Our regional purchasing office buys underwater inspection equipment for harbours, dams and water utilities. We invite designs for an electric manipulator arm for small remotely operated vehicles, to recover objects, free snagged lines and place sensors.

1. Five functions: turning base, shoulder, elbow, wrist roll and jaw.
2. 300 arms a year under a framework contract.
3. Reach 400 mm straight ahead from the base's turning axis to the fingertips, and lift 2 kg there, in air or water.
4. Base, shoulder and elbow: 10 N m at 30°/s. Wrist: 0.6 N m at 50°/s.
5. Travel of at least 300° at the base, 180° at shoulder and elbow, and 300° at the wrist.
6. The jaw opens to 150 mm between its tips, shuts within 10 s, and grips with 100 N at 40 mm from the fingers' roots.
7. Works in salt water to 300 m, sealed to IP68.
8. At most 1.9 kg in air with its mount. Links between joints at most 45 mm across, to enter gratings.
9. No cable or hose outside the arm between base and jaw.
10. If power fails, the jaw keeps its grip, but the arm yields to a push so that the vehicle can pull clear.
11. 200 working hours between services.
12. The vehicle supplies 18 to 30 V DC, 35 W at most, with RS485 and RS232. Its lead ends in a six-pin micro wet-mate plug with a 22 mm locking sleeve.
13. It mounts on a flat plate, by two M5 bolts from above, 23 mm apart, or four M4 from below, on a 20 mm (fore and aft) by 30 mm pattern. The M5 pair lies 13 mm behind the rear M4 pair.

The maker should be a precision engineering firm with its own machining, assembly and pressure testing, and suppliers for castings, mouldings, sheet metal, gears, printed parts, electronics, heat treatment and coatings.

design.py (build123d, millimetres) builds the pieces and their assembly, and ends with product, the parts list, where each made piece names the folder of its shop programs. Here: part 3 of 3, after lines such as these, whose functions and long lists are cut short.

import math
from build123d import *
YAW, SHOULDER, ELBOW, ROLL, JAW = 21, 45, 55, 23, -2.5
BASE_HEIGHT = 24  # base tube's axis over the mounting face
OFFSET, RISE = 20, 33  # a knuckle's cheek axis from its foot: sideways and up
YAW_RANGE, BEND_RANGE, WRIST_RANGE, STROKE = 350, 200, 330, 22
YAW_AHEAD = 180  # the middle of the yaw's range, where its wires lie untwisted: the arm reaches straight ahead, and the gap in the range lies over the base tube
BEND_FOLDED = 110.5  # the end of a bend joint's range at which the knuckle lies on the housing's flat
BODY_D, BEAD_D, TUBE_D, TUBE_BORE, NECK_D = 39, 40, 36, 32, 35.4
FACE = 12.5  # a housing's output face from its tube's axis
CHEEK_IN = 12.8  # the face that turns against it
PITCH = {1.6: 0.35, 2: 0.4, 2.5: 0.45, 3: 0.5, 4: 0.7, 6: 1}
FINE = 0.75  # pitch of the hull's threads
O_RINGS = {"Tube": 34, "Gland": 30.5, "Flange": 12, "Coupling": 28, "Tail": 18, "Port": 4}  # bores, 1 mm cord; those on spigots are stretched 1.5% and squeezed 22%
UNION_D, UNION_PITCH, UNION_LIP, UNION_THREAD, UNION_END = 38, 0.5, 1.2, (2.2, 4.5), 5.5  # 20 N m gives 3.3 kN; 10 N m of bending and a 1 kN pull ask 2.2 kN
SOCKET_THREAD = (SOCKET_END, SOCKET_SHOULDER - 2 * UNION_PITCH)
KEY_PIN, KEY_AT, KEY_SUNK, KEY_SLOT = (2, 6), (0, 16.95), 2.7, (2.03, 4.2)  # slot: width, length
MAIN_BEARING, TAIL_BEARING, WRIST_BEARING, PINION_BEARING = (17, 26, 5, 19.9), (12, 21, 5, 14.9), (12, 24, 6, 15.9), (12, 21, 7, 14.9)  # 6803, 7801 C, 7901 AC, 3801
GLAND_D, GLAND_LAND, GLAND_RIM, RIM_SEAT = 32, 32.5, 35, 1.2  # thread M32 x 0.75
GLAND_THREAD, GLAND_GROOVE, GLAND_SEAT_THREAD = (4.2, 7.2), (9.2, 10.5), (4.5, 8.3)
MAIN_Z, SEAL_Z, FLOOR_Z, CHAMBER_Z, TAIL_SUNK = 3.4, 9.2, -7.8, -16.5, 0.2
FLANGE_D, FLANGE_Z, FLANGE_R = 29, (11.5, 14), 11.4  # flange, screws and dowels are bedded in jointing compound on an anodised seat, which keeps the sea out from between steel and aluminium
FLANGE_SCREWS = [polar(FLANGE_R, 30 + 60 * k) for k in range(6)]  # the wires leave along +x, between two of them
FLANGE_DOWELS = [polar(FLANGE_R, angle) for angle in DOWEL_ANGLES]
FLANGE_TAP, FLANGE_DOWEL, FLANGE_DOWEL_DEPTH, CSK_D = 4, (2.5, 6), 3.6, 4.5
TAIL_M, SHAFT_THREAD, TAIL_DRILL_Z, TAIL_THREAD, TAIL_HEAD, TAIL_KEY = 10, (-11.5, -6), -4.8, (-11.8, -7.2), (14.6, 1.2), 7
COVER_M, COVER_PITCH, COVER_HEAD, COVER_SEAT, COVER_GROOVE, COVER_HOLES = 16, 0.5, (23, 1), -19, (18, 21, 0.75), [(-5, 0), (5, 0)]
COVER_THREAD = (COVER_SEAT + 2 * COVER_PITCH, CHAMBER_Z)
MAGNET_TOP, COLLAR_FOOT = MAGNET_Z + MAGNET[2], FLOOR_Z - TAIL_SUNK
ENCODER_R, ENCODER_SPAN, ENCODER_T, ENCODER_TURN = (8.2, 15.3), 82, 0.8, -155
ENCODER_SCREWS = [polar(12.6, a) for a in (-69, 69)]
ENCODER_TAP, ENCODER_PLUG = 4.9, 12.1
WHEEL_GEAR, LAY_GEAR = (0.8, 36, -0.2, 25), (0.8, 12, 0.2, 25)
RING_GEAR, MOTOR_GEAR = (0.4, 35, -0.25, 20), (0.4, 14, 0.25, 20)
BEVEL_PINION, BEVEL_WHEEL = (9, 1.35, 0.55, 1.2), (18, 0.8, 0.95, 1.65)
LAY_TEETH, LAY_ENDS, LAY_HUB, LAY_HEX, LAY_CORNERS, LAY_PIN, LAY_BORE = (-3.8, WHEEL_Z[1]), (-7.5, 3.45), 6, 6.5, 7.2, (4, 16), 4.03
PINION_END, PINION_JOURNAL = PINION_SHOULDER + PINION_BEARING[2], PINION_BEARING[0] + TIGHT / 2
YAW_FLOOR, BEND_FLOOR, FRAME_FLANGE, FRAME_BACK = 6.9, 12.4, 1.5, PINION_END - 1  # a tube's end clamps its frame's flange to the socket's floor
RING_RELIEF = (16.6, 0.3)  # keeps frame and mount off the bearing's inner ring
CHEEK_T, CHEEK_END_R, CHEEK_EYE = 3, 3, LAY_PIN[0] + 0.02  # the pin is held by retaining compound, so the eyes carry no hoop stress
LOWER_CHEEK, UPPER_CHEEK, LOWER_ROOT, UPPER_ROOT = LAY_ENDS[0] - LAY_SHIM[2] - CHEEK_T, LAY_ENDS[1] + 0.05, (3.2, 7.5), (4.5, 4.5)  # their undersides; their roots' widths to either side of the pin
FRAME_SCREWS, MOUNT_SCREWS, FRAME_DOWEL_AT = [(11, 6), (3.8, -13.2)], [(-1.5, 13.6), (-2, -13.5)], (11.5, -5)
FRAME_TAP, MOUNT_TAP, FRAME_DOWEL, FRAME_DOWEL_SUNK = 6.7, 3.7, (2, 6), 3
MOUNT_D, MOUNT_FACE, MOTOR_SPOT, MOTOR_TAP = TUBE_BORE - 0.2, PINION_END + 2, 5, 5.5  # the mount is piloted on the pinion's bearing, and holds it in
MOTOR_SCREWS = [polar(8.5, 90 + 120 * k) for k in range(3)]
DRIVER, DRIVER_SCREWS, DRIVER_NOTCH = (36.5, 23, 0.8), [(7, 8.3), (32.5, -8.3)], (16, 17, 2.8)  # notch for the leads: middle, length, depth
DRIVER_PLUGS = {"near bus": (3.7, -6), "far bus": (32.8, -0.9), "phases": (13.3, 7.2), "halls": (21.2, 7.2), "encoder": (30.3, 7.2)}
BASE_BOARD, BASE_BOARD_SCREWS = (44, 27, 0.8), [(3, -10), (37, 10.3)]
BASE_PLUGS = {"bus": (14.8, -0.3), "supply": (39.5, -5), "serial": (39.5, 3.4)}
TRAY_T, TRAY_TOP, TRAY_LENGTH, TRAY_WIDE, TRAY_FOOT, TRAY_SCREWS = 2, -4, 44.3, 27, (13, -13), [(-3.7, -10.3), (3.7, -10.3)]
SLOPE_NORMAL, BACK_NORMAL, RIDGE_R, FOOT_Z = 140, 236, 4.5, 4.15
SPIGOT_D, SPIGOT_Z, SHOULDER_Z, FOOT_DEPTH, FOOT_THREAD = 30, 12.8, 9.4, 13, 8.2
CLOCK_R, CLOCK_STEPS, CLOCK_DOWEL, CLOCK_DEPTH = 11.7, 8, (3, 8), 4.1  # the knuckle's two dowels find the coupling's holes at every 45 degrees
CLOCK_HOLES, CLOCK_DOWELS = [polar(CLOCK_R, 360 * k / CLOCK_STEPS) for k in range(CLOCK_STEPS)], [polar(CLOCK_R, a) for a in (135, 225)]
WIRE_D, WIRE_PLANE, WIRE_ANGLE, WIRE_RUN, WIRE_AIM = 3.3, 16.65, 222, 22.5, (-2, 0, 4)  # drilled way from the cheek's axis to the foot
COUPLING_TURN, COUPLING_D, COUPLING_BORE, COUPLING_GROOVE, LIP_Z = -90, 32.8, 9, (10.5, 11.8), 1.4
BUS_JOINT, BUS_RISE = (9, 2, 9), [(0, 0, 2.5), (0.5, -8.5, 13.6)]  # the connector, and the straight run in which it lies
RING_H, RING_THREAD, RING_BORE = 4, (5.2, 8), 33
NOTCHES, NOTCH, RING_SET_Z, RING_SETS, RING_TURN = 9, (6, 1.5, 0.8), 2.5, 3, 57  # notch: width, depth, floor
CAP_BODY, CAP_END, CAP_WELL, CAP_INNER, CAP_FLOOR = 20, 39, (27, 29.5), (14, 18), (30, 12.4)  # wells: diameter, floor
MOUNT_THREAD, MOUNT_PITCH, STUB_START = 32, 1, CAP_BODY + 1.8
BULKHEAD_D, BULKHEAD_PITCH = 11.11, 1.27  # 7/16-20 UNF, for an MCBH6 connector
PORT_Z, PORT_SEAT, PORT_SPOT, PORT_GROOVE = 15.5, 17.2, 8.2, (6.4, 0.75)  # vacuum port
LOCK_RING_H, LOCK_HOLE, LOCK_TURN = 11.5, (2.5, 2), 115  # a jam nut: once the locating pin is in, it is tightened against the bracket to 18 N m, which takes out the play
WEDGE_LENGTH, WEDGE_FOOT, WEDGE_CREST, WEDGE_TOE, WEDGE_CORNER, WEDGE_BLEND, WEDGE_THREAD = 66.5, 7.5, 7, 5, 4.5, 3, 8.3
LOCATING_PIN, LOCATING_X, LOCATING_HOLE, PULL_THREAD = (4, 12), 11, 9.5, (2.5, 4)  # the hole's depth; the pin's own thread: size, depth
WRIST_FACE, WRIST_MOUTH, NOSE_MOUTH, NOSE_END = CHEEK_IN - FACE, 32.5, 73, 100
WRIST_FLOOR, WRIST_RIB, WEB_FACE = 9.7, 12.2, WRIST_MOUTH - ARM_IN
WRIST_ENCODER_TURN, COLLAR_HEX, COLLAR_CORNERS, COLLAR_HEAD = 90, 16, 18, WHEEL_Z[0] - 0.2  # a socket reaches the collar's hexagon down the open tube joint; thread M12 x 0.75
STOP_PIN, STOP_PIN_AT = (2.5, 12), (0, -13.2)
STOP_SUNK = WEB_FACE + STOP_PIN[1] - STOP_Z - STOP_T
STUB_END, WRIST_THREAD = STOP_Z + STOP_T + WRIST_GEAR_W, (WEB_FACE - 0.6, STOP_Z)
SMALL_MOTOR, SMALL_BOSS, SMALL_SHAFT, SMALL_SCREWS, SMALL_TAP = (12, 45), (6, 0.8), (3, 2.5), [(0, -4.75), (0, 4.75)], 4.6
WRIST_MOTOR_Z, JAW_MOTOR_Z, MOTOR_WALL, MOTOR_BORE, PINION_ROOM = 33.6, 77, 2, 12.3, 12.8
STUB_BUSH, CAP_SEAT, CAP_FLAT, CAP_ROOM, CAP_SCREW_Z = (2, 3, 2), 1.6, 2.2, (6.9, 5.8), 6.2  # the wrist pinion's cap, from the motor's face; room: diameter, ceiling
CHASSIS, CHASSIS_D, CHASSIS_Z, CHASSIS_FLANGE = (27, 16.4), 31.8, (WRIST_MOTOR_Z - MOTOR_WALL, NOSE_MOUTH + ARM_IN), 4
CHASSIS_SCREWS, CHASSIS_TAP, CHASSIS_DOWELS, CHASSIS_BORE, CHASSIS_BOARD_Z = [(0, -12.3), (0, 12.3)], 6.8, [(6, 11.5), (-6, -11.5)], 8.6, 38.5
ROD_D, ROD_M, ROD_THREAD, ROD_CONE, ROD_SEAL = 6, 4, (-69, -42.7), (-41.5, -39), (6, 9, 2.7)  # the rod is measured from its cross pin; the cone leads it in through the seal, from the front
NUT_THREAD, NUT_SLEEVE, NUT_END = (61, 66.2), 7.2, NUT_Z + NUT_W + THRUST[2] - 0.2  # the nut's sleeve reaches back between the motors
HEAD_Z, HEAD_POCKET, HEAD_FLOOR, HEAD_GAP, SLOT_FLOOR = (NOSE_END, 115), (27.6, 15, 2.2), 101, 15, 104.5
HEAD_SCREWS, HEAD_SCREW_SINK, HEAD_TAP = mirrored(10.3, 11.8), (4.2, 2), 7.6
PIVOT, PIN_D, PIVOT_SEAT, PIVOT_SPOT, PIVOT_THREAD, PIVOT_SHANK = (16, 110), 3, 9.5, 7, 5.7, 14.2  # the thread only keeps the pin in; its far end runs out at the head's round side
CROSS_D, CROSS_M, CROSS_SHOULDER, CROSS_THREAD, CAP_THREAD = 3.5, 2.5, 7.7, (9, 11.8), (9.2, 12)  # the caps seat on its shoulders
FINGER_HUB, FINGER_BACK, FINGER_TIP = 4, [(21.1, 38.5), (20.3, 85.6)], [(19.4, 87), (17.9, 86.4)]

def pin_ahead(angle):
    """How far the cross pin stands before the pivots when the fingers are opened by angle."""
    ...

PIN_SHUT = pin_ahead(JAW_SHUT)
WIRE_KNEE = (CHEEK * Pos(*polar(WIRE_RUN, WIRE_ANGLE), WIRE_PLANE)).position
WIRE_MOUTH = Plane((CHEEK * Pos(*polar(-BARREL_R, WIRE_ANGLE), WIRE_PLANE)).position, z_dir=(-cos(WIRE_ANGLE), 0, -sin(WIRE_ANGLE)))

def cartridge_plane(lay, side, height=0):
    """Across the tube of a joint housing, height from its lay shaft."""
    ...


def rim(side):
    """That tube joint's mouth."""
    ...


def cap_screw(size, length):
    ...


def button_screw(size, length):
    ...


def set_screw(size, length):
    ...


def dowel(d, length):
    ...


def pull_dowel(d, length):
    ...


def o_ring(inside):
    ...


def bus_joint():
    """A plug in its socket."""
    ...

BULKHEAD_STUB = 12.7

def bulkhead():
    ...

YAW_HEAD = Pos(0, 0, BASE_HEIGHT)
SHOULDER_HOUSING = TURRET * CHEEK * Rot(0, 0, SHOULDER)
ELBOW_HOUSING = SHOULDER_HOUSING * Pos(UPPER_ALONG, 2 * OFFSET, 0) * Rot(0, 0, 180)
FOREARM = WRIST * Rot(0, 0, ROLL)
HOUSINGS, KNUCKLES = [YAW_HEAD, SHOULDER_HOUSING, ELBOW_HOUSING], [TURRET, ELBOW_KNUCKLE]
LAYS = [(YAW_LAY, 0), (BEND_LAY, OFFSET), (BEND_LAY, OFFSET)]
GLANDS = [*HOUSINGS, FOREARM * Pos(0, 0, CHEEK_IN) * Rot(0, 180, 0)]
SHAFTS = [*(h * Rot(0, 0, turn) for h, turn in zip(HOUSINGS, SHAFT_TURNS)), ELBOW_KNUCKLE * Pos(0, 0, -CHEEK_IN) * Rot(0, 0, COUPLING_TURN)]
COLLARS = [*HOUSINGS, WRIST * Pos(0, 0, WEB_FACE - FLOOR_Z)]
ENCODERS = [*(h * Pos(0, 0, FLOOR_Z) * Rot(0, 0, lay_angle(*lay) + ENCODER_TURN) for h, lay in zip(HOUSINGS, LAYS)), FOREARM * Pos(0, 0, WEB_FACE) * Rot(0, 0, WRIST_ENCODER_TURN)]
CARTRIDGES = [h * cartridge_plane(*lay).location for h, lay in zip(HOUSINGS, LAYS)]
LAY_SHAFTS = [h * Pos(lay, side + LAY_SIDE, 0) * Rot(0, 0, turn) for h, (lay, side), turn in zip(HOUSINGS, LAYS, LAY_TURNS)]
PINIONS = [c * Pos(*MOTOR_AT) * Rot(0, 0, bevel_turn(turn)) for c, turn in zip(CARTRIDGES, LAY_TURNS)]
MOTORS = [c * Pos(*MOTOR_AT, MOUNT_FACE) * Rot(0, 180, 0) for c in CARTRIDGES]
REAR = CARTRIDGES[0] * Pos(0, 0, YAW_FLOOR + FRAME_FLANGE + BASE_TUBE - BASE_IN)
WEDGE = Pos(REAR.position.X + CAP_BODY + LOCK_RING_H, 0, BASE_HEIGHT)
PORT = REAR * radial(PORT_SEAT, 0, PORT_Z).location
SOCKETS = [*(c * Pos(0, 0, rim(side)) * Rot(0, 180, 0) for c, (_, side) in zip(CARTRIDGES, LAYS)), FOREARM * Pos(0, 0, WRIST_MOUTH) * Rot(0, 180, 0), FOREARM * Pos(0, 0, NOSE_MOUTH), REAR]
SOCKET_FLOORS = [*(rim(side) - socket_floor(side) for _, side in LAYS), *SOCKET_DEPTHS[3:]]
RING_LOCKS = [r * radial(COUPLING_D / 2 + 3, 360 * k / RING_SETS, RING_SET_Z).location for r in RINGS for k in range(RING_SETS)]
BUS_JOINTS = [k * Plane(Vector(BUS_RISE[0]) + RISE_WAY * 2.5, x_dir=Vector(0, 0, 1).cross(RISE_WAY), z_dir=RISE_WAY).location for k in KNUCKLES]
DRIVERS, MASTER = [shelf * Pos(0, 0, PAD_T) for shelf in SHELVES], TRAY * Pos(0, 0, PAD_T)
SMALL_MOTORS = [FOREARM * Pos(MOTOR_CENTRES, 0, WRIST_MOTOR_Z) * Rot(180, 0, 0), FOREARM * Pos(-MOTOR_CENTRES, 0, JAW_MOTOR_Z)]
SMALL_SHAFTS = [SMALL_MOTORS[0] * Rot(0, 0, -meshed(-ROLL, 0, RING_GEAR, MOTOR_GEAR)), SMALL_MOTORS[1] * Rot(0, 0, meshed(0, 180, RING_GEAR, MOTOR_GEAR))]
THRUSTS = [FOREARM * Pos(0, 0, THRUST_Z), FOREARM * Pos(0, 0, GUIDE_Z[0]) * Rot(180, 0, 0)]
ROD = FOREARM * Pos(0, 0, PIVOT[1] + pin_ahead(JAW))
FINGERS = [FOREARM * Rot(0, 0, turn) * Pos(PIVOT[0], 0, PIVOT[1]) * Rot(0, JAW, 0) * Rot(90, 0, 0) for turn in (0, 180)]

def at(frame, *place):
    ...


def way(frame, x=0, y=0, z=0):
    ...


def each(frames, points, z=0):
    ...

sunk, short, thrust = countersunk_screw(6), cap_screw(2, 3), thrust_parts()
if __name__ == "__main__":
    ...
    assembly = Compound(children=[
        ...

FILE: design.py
        *[place * Pos(0, 0, sum(COUPLING_GROOVE) / 2) * o_ring(O_RINGS["Coupling"]) for place in KNUCKLES],  # Coupling O-ring
        *[place * Pos(0, 0, COVER_SEAT + COVER_GROOVE[2] / 2) * o_ring(O_RINGS["Tail"]) for place in HOUSINGS[1:]],  # Tail O-ring
        PORT * Pos(0, 0, -PORT_GROOVE[1] / 2) * o_ring(O_RINGS["Port"]),  # Port O-ring-1
        PORT * button_screw(4, 6),  # Vacuum plug-1
        REAR * Pos(0, 0, CAP_WELL[1]) * bulkhead(),  # Bulkhead connector-1
        *[place * bus_joint() for place in BUS_JOINTS],  # Bus connector
        *[place * Pos(*KEY_AT, floor + KEY_SUNK - KEY_PIN[1]) * dowel(*KEY_PIN) for place, floor in zip(SOCKETS, SOCKET_FLOORS)],  # Key pin
        *[place * dowel(*FLANGE_DOWEL) for place in each(SHAFTS, FLANGE_DOWELS, FLANGE_Z[0])],  # Flange dowel
        *[place * dowel(*CLOCK_DOWEL) for place in each(KNUCKLES, CLOCK_DOWELS, FOOT_DEPTH + CLOCK_DEPTH - CLOCK_DOWEL[1])],  # Clocking dowel
        *[place * dowel(*FRAME_DOWEL) for place in each(CARTRIDGES, [FRAME_DOWEL_AT], FRAME_BACK - FRAME_DOWEL_SUNK)],  # Frame dowel
        *[place * dowel(*KEY_PIN) for place in each([FOREARM], CHASSIS_DOWELS, CHASSIS_Z[1] + KEY_SUNK - KEY_PIN[1])],  # Chassis dowel
        *[place * Pos(0, 0, (LOWER_CHEEK + UPPER_CHEEK + CHEEK_T - LAY_PIN[1]) / 2) * dowel(*LAY_PIN) for place in LAY_SHAFTS],  # Lay pin
        FOREARM * Pos(*STOP_PIN_AT, WEB_FACE - STOP_SUNK) * dowel(*STOP_PIN),  # Stop pin-1
        WEDGE * Pos(LOCATING_X, 0, -BASE_HEIGHT) * pull_dowel(*LOCATING_PIN),  # Locating pin-1
        *[place * Rot(180, 0, 0) * sunk for place in each(SHAFTS, FLANGE_SCREWS, FLANGE_Z[0])],  # Flange screw
        *[place * sunk for place in each(MOTORS, MOTOR_SCREWS, MOUNT_FACE - PINION_END - RING_RELIEF[1])],  # Motor screw
        *[place * cap_screw(2, 6) for place in each(CARTRIDGES, MOUNT_SCREWS, MOUNT_FACE)],  # Mount screw
        *[place * cap_screw(2, 20) for place in each(CARTRIDGES[:1], FRAME_SCREWS, MOUNT_FACE)],  # Yaw frame screw
        *[place * cap_screw(2, 14) for place in each(CARTRIDGES[1:], FRAME_SCREWS, MOUNT_FACE)],  # Frame screw
        *[place * short for place in each(DRIVERS, DRIVER_SCREWS, DRIVER[2]) + each([MASTER], BASE_BOARD_SCREWS, BASE_BOARD[2])],  # Board screw
        *[place * button_screw(2.5, 5) for place in each(ENCODERS, ENCODER_SCREWS, ENCODER_T)],  # Encoder screw
        *[place * Rot(180, 0, 0) * cap_screw(2.5, 6) for place in each([REAR], TRAY_SCREWS, CAP_FLOOR[1] - TRAY_T)],  # Tray screw
        *[place * cap_screw(1.6, 10) for place in each(SMALL_MOTORS[:1], SMALL_SCREWS, CAP_SCREW_Z)],  # Wrist motor screw
        *[place * cap_screw(1.6, 4) for place in each(SMALL_MOTORS[1:], SMALL_SCREWS, MOTOR_WALL)],  # Jaw motor screw
        *[place * Rot(180, 0, 0) * cap_screw(3, 10) for place in each([FOREARM], CHASSIS_SCREWS, CHASSIS_Z[1] - CHASSIS_FLANGE)],  # Chassis screw

        *[place * cap_screw(2, 20) for place in each([FOREARM], HEAD_SCREWS, HEAD_Z[1] - HEAD_SCREW_SINK[1])],  # Head screw
        *[place * set_screw(2, 3) for place in RING_LOCKS],  # Ring set screw
    ])

    def of(n, *names, count=1):
        """The copies of these pieces that belong to the nth joint."""
        return [f"{name}-{count * (n - 1) + k + 1}" for name in names for k in range(count)]

    def thread(male, d, pitch, start, end, plane=Plane.XY):
        return {"male": male, "d": d, "pitch": pitch, "from": at(plane.location, 0, 0, start), "to": at(plane.location, 0, 0, end)}

    def made(material, finish, *threads):
        return {"material": material, "finish": finish, **({"threads": list(threads)} if threads else {})}

    def unit(name, material, finish, grams, *threads):
        return {"bought": name, "grams": grams, **made(material, finish, *threads)}

    def socket_thread(mouth, toward, plane=Plane.XY):
        return thread(True, UNION_D, UNION_PITCH, *(mouth + toward * s for s in SOCKET_THREAD), plane)

    def seat_thread(face, toward):
        return thread(False, GLAND_D, FINE, *(face + toward * s for s in GLAND_SEAT_THREAD))

    def motor_threads(size, places, depth):
        return [thread(False, size, PITCH[size], 0, -depth, Plane(place)) for place in places]

    HULL, INNER, STRONG = ("aluminium 6061-T6", "#2e333b anodised aluminium"), ("aluminium 6061-T6", "aluminium"), ("aluminium 7075-T6", "aluminium")
    BRIGHT, CASED = ("stainless steel 316", "stainless steel"), ("case-hardening steel 16MnCr5", "steel")
    BRONZE, BOARD, PAD = ("phosphor bronze", "bronze"), ("FR4", "green"), ("silicone", "grey rubber")
    JOINT_MOTOR = "brushless planetary gear motor 22 mm, 24 V 10 W, 370:1, 2.2 N m, 2.6 N m peak, Hall sensors"
    WRIST_MOTOR = "brushless planetary gear motor 12 mm, 24 V 2 W, 256:1, 0.35 N m, 0.5 N m peak, Hall sensors"
    JAW_MOTOR = "brushless planetary gear motor 12 mm, 24 V 9 W at 41 000 rpm, 64:1, 0.1 N m, Hall sensors"
    THRUST_BEARING = "thrust ball bearing F8-14M, 8 x 14 x 4"
    TAIL_UNIT, WRIST_UNIT = "angular contact ball bearing 7801 C, 12 x 21 x 5", "angular contact ball bearing 7901 AC, 12 x 24 x 6"
    PINION_UNIT = "double-row angular contact ball bearing 3801, 12 x 21 x 7"
    pieces = {
        "Yaw head": made(*HULL, seat_thread(FACE, -1), socket_thread(rim(0), -1, cartridge_plane(*LAYS[0]))),
        "Bend housing": made(*HULL, seat_thread(FACE, -1), socket_thread(rim(OFFSET), -1, cartridge_plane(*LAYS[1])), thread(False, COVER_M, COVER_PITCH, COVER_SEAT, CHAMBER_Z)),
        "Tail plug": made(*HULL, thread(True, COVER_M, COVER_PITCH, *COVER_THREAD)),
        "Knuckle": made(*HULL, thread(False, TUBE_D, FINE, FOOT_Z, FOOT_THREAD)),
        "Wire way plug": made(*HULL),
        "Base tube": made(*HULL),
        "Upper tube": made(*HULL),
        "Forearm tube": made(*HULL),
        "Union nut": made(*HULL, thread(False, UNION_D, UNION_PITCH, *UNION_THREAD)),
        "Half ring": made("aluminium 5052-H32", HULL[1]),
        "Rear cap": made(*HULL, socket_thread(0, 1), thread(True, MOUNT_THREAD, MOUNT_PITCH, STUB_START, CAP_END), thread(False, BULKHEAD_D, BULKHEAD_PITCH, CAP_WELL[1], CAP_INNER[1])),
        "Lock ring": made(*HULL, thread(False, MOUNT_THREAD, MOUNT_PITCH, 0, LOCK_RING_H)),
        "Wedge bracket": made(*HULL, thread(False, MOUNT_THREAD, MOUNT_PITCH, 0, WEDGE_THREAD, Plane.YZ)),
        "Notched ring": made(*HULL, thread(True, TUBE_D, FINE, *RING_THREAD)),
        "Coupling": made(*HULL),
        "Gland": made(*HULL, thread(True, GLAND_D, FINE, *GLAND_THREAD)),
        "Wrist gland": made(*HULL, thread(True, GLAND_D, FINE, *GLAND_THREAD)),
        "Wrist housing": made(*HULL, seat_thread(WRIST_FACE, 1), socket_thread(WRIST_MOUTH, -1)),
        "Nose cap": made(*HULL, socket_thread(NOSE_MOUTH, 1)),
        "Jaw head": made(*HULL, *(thread(False, PIN_D, PITCH[PIN_D], PIVOT_THREAD, PIVOT_SEAT, Plane((x, 0, PIVOT[1]), z_dir=(0, 1, 0))) for x in (PIVOT[0], -PIVOT[0]))),
        "Forked finger": made(*HULL),
        "Blade finger": made(*HULL),
        "Pivot pin": made(*BRIGHT, thread(True, PIN_D, PITCH[PIN_D], -2 * PIVOT_SEAT, -PIVOT_SHANK)),
        "Cross pin": made(*BRIGHT, *(thread(True, CROSS_M, PITCH[CROSS_M], *(side * z for z in CROSS_THREAD)) for side in (1, -1))),
        "Pin cap": made(*BRIGHT, thread(False, CROSS_M, PITCH[CROSS_M], *CAP_THREAD)),
        "Push rod": made(*BRIGHT, thread(True, ROD_M, PITCH[ROD_M], *ROD_THREAD)),
        "Output shaft": made(*BRIGHT, thread(False, TAIL_M, FINE, *SHAFT_THREAD)),
        "Tail screw": made(*STRONG, thread(True, TAIL_M, FINE, *TAIL_THREAD)),
        "Wrist shaft": made(*BRIGHT, thread(True, TAIL_BEARING[0], FINE, *(CHEEK_IN - z for z in WRIST_THREAD))),
        "Stop ring": made(*BRIGHT),
        "Output wheel": made(*CASED),
        "Lay pinion": made(*CASED),
        "Bevel wheel": made(*CASED),
        "Bevel pinion": made(*CASED),
        "Wrist gear": made(*CASED),
        "Motor pinion": made(*CASED),
        "Drive nut": made(*BRONZE, thread(False, ROD_M, PITCH[ROD_M], *NUT_THREAD)),
        "Guide bush": made(*BRONZE),
        "Magnet collar": made(*STRONG),
        "Wrist collar": made(*STRONG, thread(False, TAIL_BEARING[0], FINE, COLLAR_FOOT, COLLAR_HEAD)),
        "Yaw frame": made(STRONG[0], "grey anodised aluminium"),
        "Gear frame": made(STRONG[0], "grey anodised aluminium"),
        "Lead guard": made("PA12", "white plastic"),
        "Motor mount": made(*INNER),
        "Chassis": made(*INNER),
        "Pinion cap": made(*INNER),
        "Tray": made("aluminium 5052-H32", "aluminium"),
        "Driver board": made(*BOARD),
        "Encoder board": made(*BOARD),
        "Base board": made(*BOARD),
        "Driver pad": made(*PAD),
        "Base pad": made(*PAD),
    }
    for name, piece in pieces.items():
        piece["folder"] = name.lower().replace(" ", "_")
    pieces |= {
        "Joint motor": unit(JOINT_MOTOR, "steel", "steel", 68, *motor_threads(2, MOTOR_SCREWS, MOTOR_TAP)),
        "Joint motor shaft": unit(JOINT_MOTOR, "steel", "steel", 4.3),
        "Wrist motor": unit(WRIST_MOTOR, "steel", "steel", 26.5, *motor_threads(1.6, SMALL_SCREWS, SMALL_TAP)),
        "Wrist motor shaft": unit(WRIST_MOTOR, "steel", "steel", 0.55),
        "Jaw motor": unit(JAW_MOTOR, "steel", "steel", 25, *motor_threads(1.6, SMALL_SCREWS, SMALL_TAP)),
        "Jaw motor shaft": unit(JAW_MOTOR, "steel", "steel", 0.75),
        "Tail bearing inner": unit(TAIL_UNIT, "bearing steel 100Cr6", "steel", 2.2),
        "Tail bearing outer": unit(TAIL_UNIT, "bearing steel 100Cr6", "steel", 3.8),
        "Wrist bearing inner": unit(WRIST_UNIT, "bearing steel 100Cr6", "steel", 3.7),
        "Wrist bearing outer": unit(WRIST_UNIT, "bearing steel 100Cr6", "steel", 7.3),
        "Pinion bearing inner": unit(PINION_UNIT, "bearing steel 100Cr6", "steel", 2.9),
        "Pinion bearing outer": unit(PINION_UNIT, "bearing steel 100Cr6", "steel", 5.1),
        "Thrust bearing seat": unit(THRUST_BEARING, "bearing steel 100Cr6", "steel", 0.8),
        "Thrust bearing runner": unit(THRUST_BEARING, "bearing steel 100Cr6", "steel", 1.3),
        "Pinion bush": unit("sintered iron-copper bush 2 x 3 x 2, oil-filled, SINT-C10", "sintered steel", "steel", 0.05),
        "Encoder magnet": unit("ring magnet 16 x 14 x 3, NdFeB, magnetised across its diameter", "NdFeB", "nickel", 1.06),
        "Preload shim": unit("shim ring 12 x 18 x 0.2, steel, DIN 988, graded in steps of 0.01", "steel strip, cold rolled", "steel", 0.22),
        "Lay shim": unit("shim ring 4 x 8 x 0.3, hardened steel, DIN 988", "steel strip, cold rolled", "steel", 0.09),
        "Shaft seal": unit("spring-energised rotary lip seal 17 x 21 x 2, PTFE-faced FKM, 60 bar", "rubber FKM", "black rubber", 0.4),
        "Rod seal": unit("rod lip seal 6 x 9 x 2.7, PTFE-faced FKM, 60 bar", "rubber FKM", "black rubber", 0.15),
        "Bulkhead connector": unit("wet-mate bulkhead connector MCBH6M, 6 pins, 7/16-20 UNF, with face seal and leads", "stainless steel 316", "black rubber", 32,
                                   thread(True, BULKHEAD_D, BULKHEAD_PITCH, 0, -BULKHEAD_STUB)),
        "Bus connector": unit("keyed wire-to-wire plug and socket, 6 ways, 1.2 mm pitch, 50 V, two 2 A contacts a pole: 4 A", "PA6", "white plastic", 0.2),
        "Lay pin": unit("hardened dowel pin 4 m6 x 16, steel, ISO 8734", "bearing steel 100Cr6", "steel", 1.58),
        "Stop pin": unit("hardened dowel pin 2.5 m6 x 12, steel, ISO 8734", "bearing steel 100Cr6", "steel", 0.46),
        "Locating pin": unit("pull dowel pin 4 m6 x 12, tapped M2.5, stainless steel A4, ISO 8733", *BRIGHT, 1.02),
        **{f"Main bearing {part}": {"bought": "BEARING 6803"} for part in ("inner", "outer")},
        **{f"{name} O-ring": {"bought": f"ORING {size}x1", "material": "rubber NBR"} for name, size in O_RINGS.items()},
        **{name: {"bought": size, "material": "stainless steel 316", "finish": "stainless steel"} for name, size in {
            "Key pin": "ISO2338 2x6", "Flange dowel": "ISO2338 2.5x6", "Clocking dowel": "ISO2338 3x8", "Frame dowel": "ISO2338 2x6", "Chassis dowel": "ISO2338 2x6",
            "Flange screw": "ISO10642 M2x6", "Motor screw": "ISO10642 M2x6", "Mount screw": "ISO4762 M2x6", "Frame screw": "ISO4762 M2x14", "Yaw frame screw": "ISO4762 M2x20",
            "Board screw": "ISO4762 M2x3", "Encoder screw": "ISO7380 M2.5x5", "Tray screw": "ISO4762 M2.5x6", "Wrist motor screw": "ISO4762 M1.6x10", "Jaw motor screw": "ISO4762 M1.6x4",
            "Chassis screw": "ISO4762 M3x10", "Head screw": "ISO4762 M2x20", "Vacuum plug": "ISO7380 M4x6", "Ring set screw": "ISO4026 M2x3"}.items()},
    }

    NAMES, CASES, CARRIERS = ("yaw", "shoulder", "elbow"), ("Yaw head-1", "Bend housing-1", "Bend housing-2", "Wrist housing-1"), ("Coupling-1", "Knuckle-1", "Knuckle-2", "Coupling-2")
    SHAFT_COPIES, CASE_BODIES = ("Output shaft-1", "Output shaft-2", "Output shaft-3", "Wrist shaft-1"), ("base", "upper arm", "upper arm", "forearm")
    GLAND_COPIES, COLLAR_COPIES = ("Gland-1", "Gland-2", "Gland-3", "Wrist gland-1"), ("Magnet collar-1", "Magnet collar-2", "Magnet collar-3", "Wrist collar-1")
    SOCKET_COPIES, FRAME_COPIES = (*CASES, "Nose cap-1", "Rear cap-1"), ("Yaw frame-1", "Gear frame-1", "Gear frame-2")

    def frame_screws(n):
        return of(n - 1, "Frame screw", count=2) if n > 1 else of(1, "Yaw frame screw", count=2)

    def rings(n, name):
        return of(n, f"{name} bearing inner", f"{name} bearing outer")

    def gland_rings(n):
        return rings(n, "Main") if n < 4 else rings(1, "Wrist")

    def on_shaft(n):
        geared = of(n, "Output wheel", "Preload shim", "Tail screw") if n < 4 else ["Stop ring-1", "Wrist gear-1"]
        return [SHAFT_COPIES[n - 1], COLLAR_COPIES[n - 1], *geared, gland_rings(n)[0], *of(n, "Encoder magnet", "Tail bearing inner", "Flange O-ring"),
                *of(n, "Flange screw", count=6), *of(n, "Flange dowel", count=2)]

    def at_tube_end(n):
        """A tube joint, and the driver that lies behind it."""
        return [*of(n, "Union nut", "Tube O-ring", "Key pin", "Driver board", "Driver pad"), *of(n, "Half ring", "Board screw", count=2)]

    def in_case(n):
        cartridge = [FRAME_COPIES[n - 1], *of(n, "Motor mount", "Joint motor", "Pinion bearing outer", "Frame dowel", "Lay pin", "Lay shim"), *of(n, "Motor screw", count=3),
                     *of(n, "Mount screw", count=2), *frame_screws(n)] if n < 4 else ["Lead guard-1"]
        return [CASES[n - 1], GLAND_COPIES[n - 1], gland_rings(n)[1], *of(n, "Gland O-ring", "Shaft seal", "Tail bearing outer", "Encoder board"), *at_tube_end(n),
                *of(n, "Encoder screw", count=2), *cartridge]

    def on_knuckle(k):
        return [*of(k, "Knuckle", "Coupling", "Notched ring", "Coupling O-ring", "Wire way plug", "Bus connector"), *of(k, "Clocking dowel", count=2), *of(k, "Ring set screw", count=RING_SETS)]

    bodies = {
        "base": in_case(1),
        "turret": on_knuckle(1) + on_shaft(1) + on_shaft(2),
        "upper arm": ["Upper tube-1", *in_case(2), *in_case(3), *of(1, "Tail plug", "Tail O-ring", count=2)],
        "elbow knuckle": on_knuckle(2) + on_shaft(3) + on_shaft(4),
        "forearm": [*in_case(4), *at_tube_end(5), *of(1, "Forearm tube", "Nose cap", "Jaw head", "Chassis", "Pinion cap", "Guide bush", "Rod seal", "Stop pin", "Wrist motor", "Jaw motor"),
                    *of(1, "Pivot pin", "Thrust bearing seat", "Pinion bush", "Chassis dowel", "Chassis screw", "Wrist motor screw", "Jaw motor screw", count=2), *of(1, "Head screw", count=4)],
        **{f"{name} lay shaft": of(n, "Lay pinion", "Bevel wheel") for n, name in enumerate(NAMES, 1)},
        **{f"{name} pinion": of(n, "Bevel pinion", "Joint motor shaft", "Pinion bearing inner") for n, name in enumerate(NAMES, 1)},
        "wrist pinion": ["Motor pinion-1", "Wrist motor shaft-1"],
        "jaw pinion": ["Motor pinion-2", "Jaw motor shaft-1"],
        "jaw nut": ["Drive nut-1", *of(1, "Thrust bearing runner", count=2)],
        "push rod": ["Push rod-1", "Cross pin-1", *of(1, "Pin cap", count=2)],
        "forked finger": ["Forked finger-1"],
        "blade finger": ["Blade finger-1"],
    }

    # Screws, union nuts, glands, tail plugs, the wrist's collar, pivot pins and caps carry medium thread locker, which is not listed
    # The large joints' tail bearings slide on to their shafts, and the tail screws clamp their inner rings.
    # Retaining compound fills the play of each gear's hexagon or flats; the teeth's backlash is left, 0.4 degrees at a large joint.
    joins = [["Guide bush-1", "Nose cap-1", "press"], ["Stop pin-1", "Wrist housing-1", "press"], ["Pinion bush-1", "Pinion cap-1", "press"], ["Pinion bush-2", "Nose cap-1", "press"],
             ["Tail bearing inner-4", "Wrist shaft-1", "press"], ["Wrist gear-1", "Wrist shaft-1", "glue"], ["Motor pinion-1", "Wrist motor shaft-1", "glue"], ["Motor pinion-2", "Jaw motor shaft-1", "glue"],
             *([pin, "Nose cap-1", "press"] for pin in of(1, "Chassis dowel", count=2)), *([f"Key pin-{n}", copy, "press"] for n, copy in enumerate(SOCKET_COPIES, 1))]
    joins += [["Locating pin-1", "Wedge bracket-1", "press"]]  # pressed in flush, wet with jointing compound, which keeps the sea out from between steel and aluminium
    for n in (1, 2, 3, 4):
        joins += [[f"Encoder magnet-{n}", COLLAR_COPIES[n - 1], "glue"], [gland_rings(n)[1], GLAND_COPIES[n - 1], "press"], [f"Shaft seal-{n}", GLAND_COPIES[n - 1], "press"],
                  [f"Tail bearing outer-{n}", CASES[n - 1], "press"], *([pin, CARRIERS[n - 1], "press"] for pin in of(n, "Flange dowel", count=2))]
    for n in (1, 2, 3):
        frame_copy = FRAME_COPIES[n - 1]
        joins += [[f"Frame dowel-{n}", frame_copy, "press"], [f"Pinion bearing outer-{n}", frame_copy, "press"], [*of(n, "Pinion bearing inner", "Bevel pinion"), "press"], [f"Lay pin-{n}", frame_copy, "glue"],
                  *([*of(n, *pair), "glue"] for pair in (("Bevel pinion", "Joint motor shaft"), ("Bevel wheel", "Lay pinion"), ("Output wheel", "Output shaft")))]
    for k in (1, 2):
        joins += [[part, f"Knuckle-{k}", "press"] for part in (f"Wire way plug-{k}", *of(k, "Clocking dowel", count=2))]  # the plug is pressed in wet with epoxy

    def hinge(name, on, moves, place, span=None, about=1):
        return {"name": name, "type": "hinge", "on": on, "moves": moves, "at": at(place, 0, 0, 0), "axis": way(place, z=about), **({"range": span} if span else {})}

    SHUT, OPEN = PIN_SHUT - pin_ahead(JAW), PIN_SHUT + STROKE - pin_ahead(JAW)
    ROLL_ENDS = [-WRIST_RANGE / 2 - ROLL, WRIST_RANGE / 2 - ROLL]
    joints = [
        hinge("yaw", "base", "turret", YAW_HEAD, [YAW_AHEAD - YAW_RANGE / 2 - YAW, YAW_AHEAD + YAW_RANGE / 2 - YAW]),
        {**hinge("shoulder", "turret", "upper arm", SHOULDER_HOUSING, [BEND_FOLDED - BEND_RANGE - SHOULDER, BEND_FOLDED - SHOULDER]),
         "after": {"yaw": 90 - YAW}},  # the upper arm hangs straight down only beside the base tube; over it the controller keeps it clear
        hinge("elbow", "upper arm", "elbow knuckle", ELBOW_HOUSING, [-BEND_FOLDED - ELBOW, BEND_RANGE - BEND_FOLDED - ELBOW]),
        hinge("wrist", "elbow knuckle", "forearm", FOREARM, ROLL_ENDS),
        {"name": "jaw", "type": "slide", "on": "forearm", "moves": "push rod", "at": at(ROD, 0, 0, 0), "axis": way(ROD, z=1), "range": [SHUT, OPEN]},
        *(hinge(name, "forearm", name, place, about=-1) for name, place in zip(("forked finger", "blade finger"), FINGERS)),
        *(hinge(f"{name} lay shaft", body, f"{name} lay shaft", place) for name, body, place in zip(NAMES, CASE_BODIES, LAY_SHAFTS)),
        *(hinge(f"{name} pinion", body, f"{name} pinion", place) for name, body, place in zip(NAMES, CASE_BODIES, PINIONS)),
        hinge("wrist pinion", "forearm", "wrist pinion", SMALL_SHAFTS[0], about=-1),
        hinge("jaw pinion", "forearm", "jaw pinion", SMALL_SHAFTS[1]),
        hinge("jaw nut", "forearm", "jaw nut", THRUSTS[0]),
    ]
    SPUR, SMALL_SPUR = WHEEL_GEAR[1] / LAY_GEAR[1], RING_GEAR[1] / MOTOR_GEAR[1]
    couples = [
        *({"follows": f"{name} lay shaft", "drive": name, "ratio": sign * SPUR, "between": of(n, "Lay pinion", "Output wheel")} for n, name, sign in zip((1, 2, 3), NAMES, (-1, 1, -1))),
        *({"follows": f"{name} pinion", "drive": f"{name} lay shaft", "ratio": BEVEL_WHEEL[0] / BEVEL_PINION[0], "between": of(n, "Bevel pinion", "Bevel wheel")} for n, name in enumerate(NAMES, 1)),
        {"follows": "wrist pinion", "drive": "wrist", "ratio": SMALL_SPUR, "between": ["Motor pinion-1", "Wrist gear-1"]},
        {"follows": "jaw nut", "drive": "jaw", "ratio": -360 / PITCH[ROD_M], "between": ["Drive nut-1", "Push rod-1"]},
        {"follows": "jaw pinion", "drive": "jaw nut", "ratio": -SMALL_SPUR, "between": ["Motor pinion-2", "Drive nut-1"]},
    ]

    def put(copies, place=Location(), x=0, y=0, z=1, travel=40):
        return {"put": [copies] if isinstance(copies, str) else copies, "from": way(place, x, y, z), "travel": travel}

    def group(name, first, *steps):
        return {"group": name, "steps": [{"put": [first] if isinstance(first, str) else first}, *steps]}

    def key_step(n):
        return put(of(n, "Key pin"), SOCKETS[n - 1], z=-1)

    def tube_end_steps(n):
        """The nut is slid on past its place, and drawn forward again over the ring's halves."""
        place, nut = SOCKETS[n - 1], f"Union nut-{n}"
        halves = [{**put(half, place, side, 0, 0, 25), "aside": {nut: way(place, z=-UNION_END)}} for half, side in zip(of(n, "Half ring", count=2), (1, -1))]
        return [put(nut, place, travel=20), *halves, put(of(n, "Tube O-ring"), place, travel=20)]

    def tube_group(name, first, second):
        return group(name.lower(), f"{name}-1", *tube_end_steps(first), *tube_end_steps(second))

    def gland_steps(n):
        place = GLANDS[n - 1]
        return [group(f"gland {n}", GLAND_COPIES[n - 1], put(gland_rings(n), place, z=-1), put(of(n, "Shaft seal"), place), put(of(n, "Gland O-ring"), place, z=-1)), put(f"@gland {n}", place)]

    def output_steps(n):
        """The output shaft, screwed to its knuckle or coupling, goes in through the gland."""
        place, k = SHAFTS[n - 1], (n + 1) // 2
        before = [put(of(k, "Clocking dowel", count=2), KNUCKLES[k - 1], z=-1)] if n in (2, 3) else [put(of(k, "Coupling O-ring"), place)]
        after = [put(of(k, "Notched ring"), place, z=-1)] if n in (1, 4) else []
        return [group(f"output {n}", CARRIERS[n - 1], *before, put(of(n, "Flange dowel", count=2), place, z=-1),
                      group(f"shaft {n}", SHAFT_COPIES[n - 1], put(of(n, "Flange O-ring"), place)), put(f"@shaft {n}", place, z=-1),
                      put(of(n, "Flange screw", count=6), place, z=-1), *after), put(f"@output {n}", place, travel=50)]

    def encoder_steps(n):
        return [put(of(n, "Encoder board"), COLLARS[n - 1]), put(of(n, "Encoder screw", count=2), COLLARS[n - 1])]

    def collar_steps(n, side):
        return [group(f"collar {n}", COLLAR_COPIES[n - 1], put(of(n, "Encoder magnet"), COLLARS[n - 1], z=-1)), put(f"@collar {n}", COLLARS[n - 1], z=side)]

    def board_steps(n):
        """In a joint housing, pad and board pass in over the shelf and are then set down."""
        place = DRIVERS[n - 1]
        laid_on = [{"put": [copy], "path": [way(place, z=0.5), way(place, x=-50)]} if n < 4 else put(copy, place) for copy in of(n, "Driver pad", "Driver board")]
        return [*laid_on, put(of(n, "Board screw", count=2), place)]

    def cartridge_steps(n):
        """The drive is built and run in on its frame, and then screwed into the housing's socket."""
        place, along = HOUSINGS[n - 1], CARTRIDGES[n - 1]
        return [group(f"cartridge {n}", FRAME_COPIES[n - 1], put(of(n, "Frame dowel"), along),
                      group(f"lay shaft {n}", f"Lay pinion-{n}", put(of(n, "Bevel wheel"), place, z=-1), put(of(n, "Lay shim"), place, z=-1)), put(f"@lay shaft {n}", along, z=-1), put(of(n, "Lay pin"), place, z=-1),
                      group(f"pinion {n}", f"Bevel pinion-{n}", put(rings(n, "Pinion"), along)), put(f"@pinion {n}", along),
                      group(f"motor {n}", f"Motor mount-{n}", put(of(n, "Joint motor", "Joint motor shaft"), along, travel=60), put(of(n, "Motor screw", count=3), along, z=-1)),
                      put(f"@motor {n}", along), put(of(n, "Mount screw", count=2), along, travel=50)),
                put(f"@cartridge {n}", along), put(frame_screws(n), along, travel=70)]

    def joint_module(n):
        """The yaw's tail screw goes in with the tail bearing, and lies captive under it until the shaft comes."""
        place, screw = HOUSINGS[n - 1], put(of(n, "Tail screw"), HOUSINGS[n - 1], z=-1)
        tail = [put(rings(n, "Tail"), place)] if n > 1 else [group("tail", rings(n, "Tail"), screw), put("@tail", place)]
        far_side = [screw, put(of(n - 1, "Tail O-ring"), place, z=-1), put(of(n - 1, "Tail plug"), place, z=-1)] if n > 1 else []
        output_wheel = group(f"wheel {n}", f"Output wheel-{n}", put(of(n, "Preload shim"), place, z=-1), *collar_steps(n, -1))
        return group(NAMES[n - 1], CASES[n - 1], key_step(n), *tail, *encoder_steps(n), *cartridge_steps(n), output_wheel, put(f"@wheel {n}", place),
                     *gland_steps(n), *output_steps(n), *far_side, *board_steps(n))

    def coupled(k):
        """What follows the notched ring's tightening."""
        return [*(put(copy, place, travel=10) for copy, place in zip(of(k, "Ring set screw", count=RING_SETS), RING_LOCKS[RING_SETS * (k - 1):])),
                put(of(k, "Wire way plug"), KNUCKLES[k - 1] * WIRE_MOUTH.location, travel=10)]

    # No part turns as the hull is closed: only the nuts and notched rings do. The steps leave out the leads, which are plugged with a joint drawn 35 mm apart and lie in a loop of that slack
    # The bus goes through a housing and knuckle as crimped wires, drawn in by a cord with the wire way open, and its contacts are then latched into their shells
    rear_end = group("rear end", "Rear cap-1", put("Bulkhead connector-1", REAR), key_step(6),
                     group("tray", "Tray-1", put("Base pad-1"), put("Base board-1"), put(of(6, "Board screw", count=2))), put("@tray", REAR, z=-1),
                     put(of(1, "Tray screw", count=2), REAR, z=-1, travel=60))
    nose = group("nose", "Nose cap-1", put(["Guide bush-1", "Pinion bush-2", *of(1, "Chassis dowel", count=2)], FOREARM, z=-1), key_step(5), put("Rod seal-1", FOREARM))
    forearm_drives = group("forearm drives", "Chassis-1", put(["Wrist motor-1", "Wrist motor shaft-1"], FOREARM, travel=70), put("Motor pinion-1", FOREARM, z=-1),
                           group("pinion cap", "Pinion cap-1", put("Pinion bush-1", FOREARM, z=-1)), put("@pinion cap", FOREARM, z=-1), put(of(1, "Wrist motor screw", count=2), FOREARM, z=-1),
                           put(["Jaw motor-1", "Jaw motor shaft-1"], FOREARM, z=-1, travel=70), put(of(1, "Jaw motor screw", count=2), FOREARM),
                           put(of(1, "Thrust bearing seat", "Thrust bearing runner"), FOREARM), put("Motor pinion-2", FOREARM), put("Drive nut-1", FOREARM),
                           put(of(2, "Thrust bearing seat", "Thrust bearing runner"), FOREARM), nose, put("@nose", FOREARM),
                           put(of(1, "Chassis screw", count=2), FOREARM, z=-1, travel=70), *board_steps(4), *board_steps(5))
    forearm = group("forearm", "Wrist housing-1", put("Stop pin-1", FOREARM), key_step(4), *gland_steps(4), *output_steps(4), put(rings(4, "Tail"), FOREARM),
                    *encoder_steps(4), *collar_steps(4, 1), put("Stop ring-1", FOREARM), put("Wrist gear-1", FOREARM), put("Lead guard-1", FOREARM),
                    tube_group("Forearm tube", 4, 5), put("@forearm tube", FOREARM), forearm_drives, put("@forearm drives", FOREARM, travel=80), put("Jaw head-1", FOREARM), put(of(1, "Head screw", count=4), FOREARM), put("Push rod-1", FOREARM, travel=80),
                    put("Blade finger-1", FOREARM), put("Forked finger-1", FOREARM, travel=60), put(of(1, "Pivot pin", count=2), FOREARM, 0, -1, 0),
                    put("Cross pin-1", FOREARM, 0, -1, 0), put("Pin cap-1", FOREARM, 0, -1, 0), put("Pin cap-2", FOREARM, 0, 1, 0))
    upper_arm = {"group": "upper arm", "steps": [joint_module(2), {"put": ["@shoulder"]}, tube_group("Upper tube", 2, 3), put("@upper tube", CARTRIDGES[1], travel=60),
                                                 joint_module(3), put("@elbow", CARTRIDGES[1], travel=60)]}
    order = [joint_module(1), {"put": ["@yaw"]}, tube_group("Base tube", 1, 6), put("@base tube", REAR, travel=60), rear_end, put("@rear end", REAR, travel=70),
             put("Lock ring-1", REAR, travel=50), put("Wedge bracket-1", REAR), put("Locating pin-1", WEDGE, z=-1, travel=20), put("Bus connector-1", KNUCKLES[0]), upper_arm, put("@upper arm"), *coupled(1),
             put("Bus connector-2", FOREARM), forearm, put("@forearm", FOREARM), *coupled(2), put("Port O-ring-1", PORT), put("Vacuum plug-1", PORT)]

    def cable(d, finish, corners):
        """Straight runs between (body, place) corners, joined by bends of over three diameters' radius."""
        points = [Vector(place) for _, place in corners]
        ways = [(b - a).normalized() for a, b in zip(points, points[1:])]
        through = [[corners[0][0], list(points[0]), list(ways[0])]]
        for (body, _), point, before, after in zip(corners[1:], points[1:], ways, ways[1:]):
            reach = max(3.1 * d * math.tan(math.radians(before.get_angle(after)) / 2), 0.6)
            through += [[body, list(point - before * reach), list(before)], [body, list(point + after * reach), list(after)]]
        return {"d": d, "finish": finish, "through": [*through, [corners[-1][0], list(points[-1]), list(ways[-1])]]}

    def run(body, place, *points):
        return [(body, at(place, *point)) for point in points]

    def plugged(n, name, dx=0, dy=0):
        x, y = DRIVER_PLUGS[name]
        return run(CASE_BODIES[min(n, 4) - 1], DRIVERS[n - 1], (x + dx, y + dy, 3.4))

    def bus_way(n):
        """From a driver's far plug, round the shelf's notch, past the motor and under the gears, to the foot of the hollow output shaft."""
        body = CASE_BODIES[n - 1]
        beside = run(body, CARTRIDGES[n - 1], (12.6, -5.3, 35.9), (9.4, -12.1, 38.8), (3.4, -13.5, 37.3), (-6.6, -13.2, 28))
        under = [(24.6, -7, -13.1), (8, -7.4, -14.5), (-0.8, -0.8, -16.6)] if n == 1 else [(22.6, 13.4, -13.4), (9.2, 6.3, -14.2), (0.1, -1, -17.2)]
        return plugged(n, "far bus", -2) + beside + run(body, HOUSINGS[n - 1], *under)

    def to_coupling(k, body):
        """From a coupling's bore to the connector in its cup."""
        return run(body, KNUCKLES[k - 1], BUS_RISE[0]) + run(body, BUS_JOINTS[k - 1], (0, 0, 0))

    def from_coupling(k, body):
        """From that connector through the knuckle's drilled way and the joint on its cheek."""
        drilled_way = run(body, BUS_JOINTS[k - 1], (0, 0, BUS_JOINT[2])) + run(body, KNUCKLES[k - 1], BUS_RISE[1], WIRE_KNEE) + run(body, SHAFTS[k], (-2.2, 0, WIRE_PLANE))
        return drilled_way + bus_way(k + 1)[::-1]

    def encoder_lead(n):
        """Down into the sump, and under the bevel wheel to the frame's notch."""
        body = CASE_BODIES[n - 1]
        over = run(body, ENCODERS[n - 1], (ENCODER_PLUG, 2, 3.2), (10.1, 8.2, 4.4))
        floor = [(0.4, -12, -4), (5.7, -10.2, -8.5), (16.8, -10.3, -8.4), (28.8, -11, -10.3)] if n == 1 else [(11, -8.3, -2.8), (10.8, 3.3, -7.1), (14.4, 8.1, -9.3), (24.2, 8.5, -9.6)]
        beside = run(body, CARTRIDGES[n - 1], (-11.3, -9.9, 25.8), (-4.8, -13, 37.9), (6.6, -10.5, 42.1), (12.3, -8.8, 40.9), (13, 0.2, 34.1))
        return cable(*SENSOR_LEAD, over + run(body, HOUSINGS[n - 1], *floor) + beside + plugged(n, "encoder", dy=-2))

    def motor_lead(n):
        """It leaves the motor's side, at the back."""
        beside = run(CASE_BODIES[n - 1], CARTRIDGES[n - 1], (1, -8.7, 58.5), (2.2, -11.1, 54.1), (7.9, -13, 47.7), (11.4, -8.5, 46.6), (12.9, -3.1, 46))
        return cable(*MOTOR_LEAD, beside + plugged(n, "phases", 3.9, -2))

    def base_plug(name, dx):
        return run("base", MASTER, (BASE_PLUGS[name][0] + dx, BASE_PLUGS[name][1], 3.4))

    def under_motor(n):
        """From a driver's near plug toward the upper tube's middle."""
        return plugged(n, "near bus", 2) + run(CASE_BODIES[n - 1], CARTRIDGES[n - 1], (11.7, -8.6, 51.5), (7.5, -13.2, 50.6), (1.3, -14.8, 56.8))

    def in_forearm(*points):
        return run("forearm", FOREARM, *points)

    # Rails: 24 V (18 to 30 V) from the vehicle through the bulkhead connector, a 3 A fuse, a polarity diode and a shunt on the base board.
    # Each driver limits its motor's peak: 0.65 A at yaw, shoulder and elbow, 0.2 A at the wrist, 0.5 A at the jaw. With 0.1 A for the boards that is 2.75 A in all, and 2.1 A through the first coupling.
    # The base board reads the shunt and slows all axes together to hold the arm to 35 W: 1.5 A at 24 V, 1.95 A at 18 V.
    # It also watches the rail, and over 31 V switches in a 4 W brake resistor for the 3 W that a lowered load returns; every capacitor on the rail bears 50 V.
    # The stop button is the vehicle's and breaks this line; there are no brakes or fans. Each board makes its own 3.3 V, 0.1 A.
    # Bus: 24 V and ground on two AWG 28 wires and two 2 A contacts each, so that every plug bears 4 A, more than the fuse; and an RS485 pair. It is plugged from driver to driver and in each coupling.
    # In the hollow shafts it is six loose, fine-stranded wires of 0.6 mm, which wind round each other as a joint turns.
    # Drivers 1 to 5 (2.5 A peak) feed the yaw, shoulder, elbow, wrist and jaw motors by an eight-wire lead each, phases and Hall sensors.
    # Drivers 1 to 4 read their joint's encoder by a four-wire lead; the jaw's place is counted from its Hall sensors. The vacuum sensor is on the base board.
    # All leads are PTFE-jacketed, lie inside the sealed hull, pass broken edges only, and are staked with silicone where they leave a board.
    BUS, MOTOR_LEAD, SENSOR_LEAD = (1.8, "red plastic"), (2, "black plastic"), (1.4, "grey plastic")
    inlet = CAP_WELL[1] - BULKHEAD_STUB

    cables = [
        cable(1.8, "red plastic", run("base", REAR, (-1.5, 0, inlet), (-2, 0, inlet - 4)) + base_plug("supply", 2)),
        cable(1.5, "blue plastic", run("base", REAR, (1.5, 0, inlet), (2, 0, inlet - 4)) + base_plug("serial", 2)),
        cable(*BUS, base_plug("bus", -2) + run("base", CARTRIDGES[0], (2.6, 0.8, 69.1), (11.5, 6.2, 61.4), (12.6, 5.6, 53.7), (12.6, -0.8, 51.1)) + plugged(1, "near bus", 2)),
        cable(*BUS, bus_way(1) + to_coupling(1, "turret")),
        cable(*BUS, from_coupling(1, "turret")),
        cable(*BUS, under_motor(2) + under_motor(3)[::-1]),
        cable(*BUS, from_coupling(2, "elbow knuckle")),
        cable(*BUS, plugged(4, "far bus", -2) + in_forearm((0.2, 10.9, 59), (3.1, 12.9, 36), (0, -1.2, 34.5)) + to_coupling(2, "elbow knuckle")),
        cable(*BUS, plugged(4, "near bus", -2, 1.5) + in_forearm((-1.7, 10.4, 33.6), (-2.2, -12, 34.7), (-0.7, -11.1, 60)) + plugged(5, "far bus", -2)),
        *(lead(n) for lead in (motor_lead, encoder_lead) for n in (1, 2, 3)),
        cable(*MOTOR_LEAD, in_forearm((7.8, 6, 77), (6, 13.9, 77.6), (4.1, 13.9, 65), (3, 14.9, 59)) + plugged(4, "phases", 3.9, -2)),
        cable(*MOTOR_LEAD, in_forearm((-7.8, -6, 34.2), (-6.8, -12.9, 32.5), (1.2, -15.2, 45.6)) + plugged(5, "phases", 3.9, -2)),
        cable(*SENSOR_LEAD, run("forearm", ENCODERS[3], (ENCODER_PLUG, 2, 3.2)) + in_forearm((-4.8, 14.9, 21.7), (-13.5, 9.2, 23), (-9.7, 11, 30), (-5.7, 14, 42.5), (1.1, 12.7, 58.2))
              + plugged(4, "encoder", dy=-2)),
    ]

    product = {
        "name": "Five-function electric subsea manipulator arm",
        "yearly": 300,
        "pieces": pieces,
        "bodies": bodies,
        "joins": joins,
        "joints": joints,
        "couples": couples,
        "loops": [{"type": "slot", "between": [name, "push rod"], "at": at(ROD, 0, 0, 0), "axis": way(ROD, y=1), "along": way(place, x=1)}
                  for name, place in zip(("forked finger", "blade finger"), FINGERS)],
        "stops": [*({"joint": "wrist", "at": end, "between": ["Stop ring-1", "Stop pin-1"]} for end in ROLL_ENDS),
                  {"joint": "jaw", "at": SHUT, "between": ["Push rod-1", "Chassis-1"]}, {"joint": "jaw", "at": OPEN, "between": ["Cross pin-1", "Blade finger-1"]}],
        # Large joints: 2.2 N m x 6 x 0.86 with the lay shaft's friction, less 0.3 N m of seal, is 11 N m; the drivers limit the peak. Wrist: 0.35 N m x 2.5 x 0.95, less 0.15 N m of seal.
        # Jaw: 0.1 N m x 2.5 x 0.93 on a greased nut that needs 0.2 N m; each jaw's current limit is set against a load cell.
        "drives": [*({"joint": name, "by": of(n, "Joint motor", "Joint motor shaft"), "rated": 10, "peak": 12, "speed": 30} for n, name in enumerate(NAMES, 1)),
                   {"joint": "wrist", "by": ["Wrist motor-1", "Wrist motor shaft-1"], "rated": 0.6, "peak": 0.9, "speed": 50},
                   {"joint": "jaw", "by": ["Jaw motor-1", "Jaw motor shaft-1"], "rated": 600, "peak": 600, "speed": 3}],
        "tools": [{"on": "Jaw head-1", "at": at(FOREARM, 0, 0, PIVOT[1] + FINGER_TIP[1][1]), "payload_kg": 2}],  # at the fingertips, 400 mm from the yaw axis
        "carries": [{"on": ["Blade finger-1"], "newtons": 20}],
        "cables": cables,
        "order": order,
        "show": [{"move": {"jaw": 12, "wrist": -ROLL}, "seconds": 0.8},
                 {"move": {"yaw": 45, "shoulder": 45, "elbow": -10, "wrist": 67}, "seconds": 1.4},
                 {"move": {"jaw": -4}, "seconds": 0.8},
                 {"move": {"yaw": YAW_AHEAD - YAW, "shoulder": -45, "elbow": -125, "wrist": -ROLL}, "seconds": 1.6},
                 {"move": {"jaw": 12}, "seconds": 0.6},
                 {"move": {"yaw": 0, "shoulder": 0, "elbow": 0, "wrist": 0, "jaw": 0}, "seconds": 1.3}],
        "stands": False,
        "mounted": ["Wedge bracket-1"],
        "spec": {"grams": 1460,
                 "volts": 24, "watts": 35, "ip": 68,
                 "loads": [*({"joint": name, "newton_metres": 10} for name in NAMES), {"joint": "wrist", "newton_metres": 0.6}, {"joint": "jaw", "newtons": 600}],
                 "work": [{"drive": "jaw", "by": "motor", "out": "blade finger", "travel": 45, "newtons": 4000, "rated": 600}]},  # 10 kg of grip, 40 mm from the pivot
    }
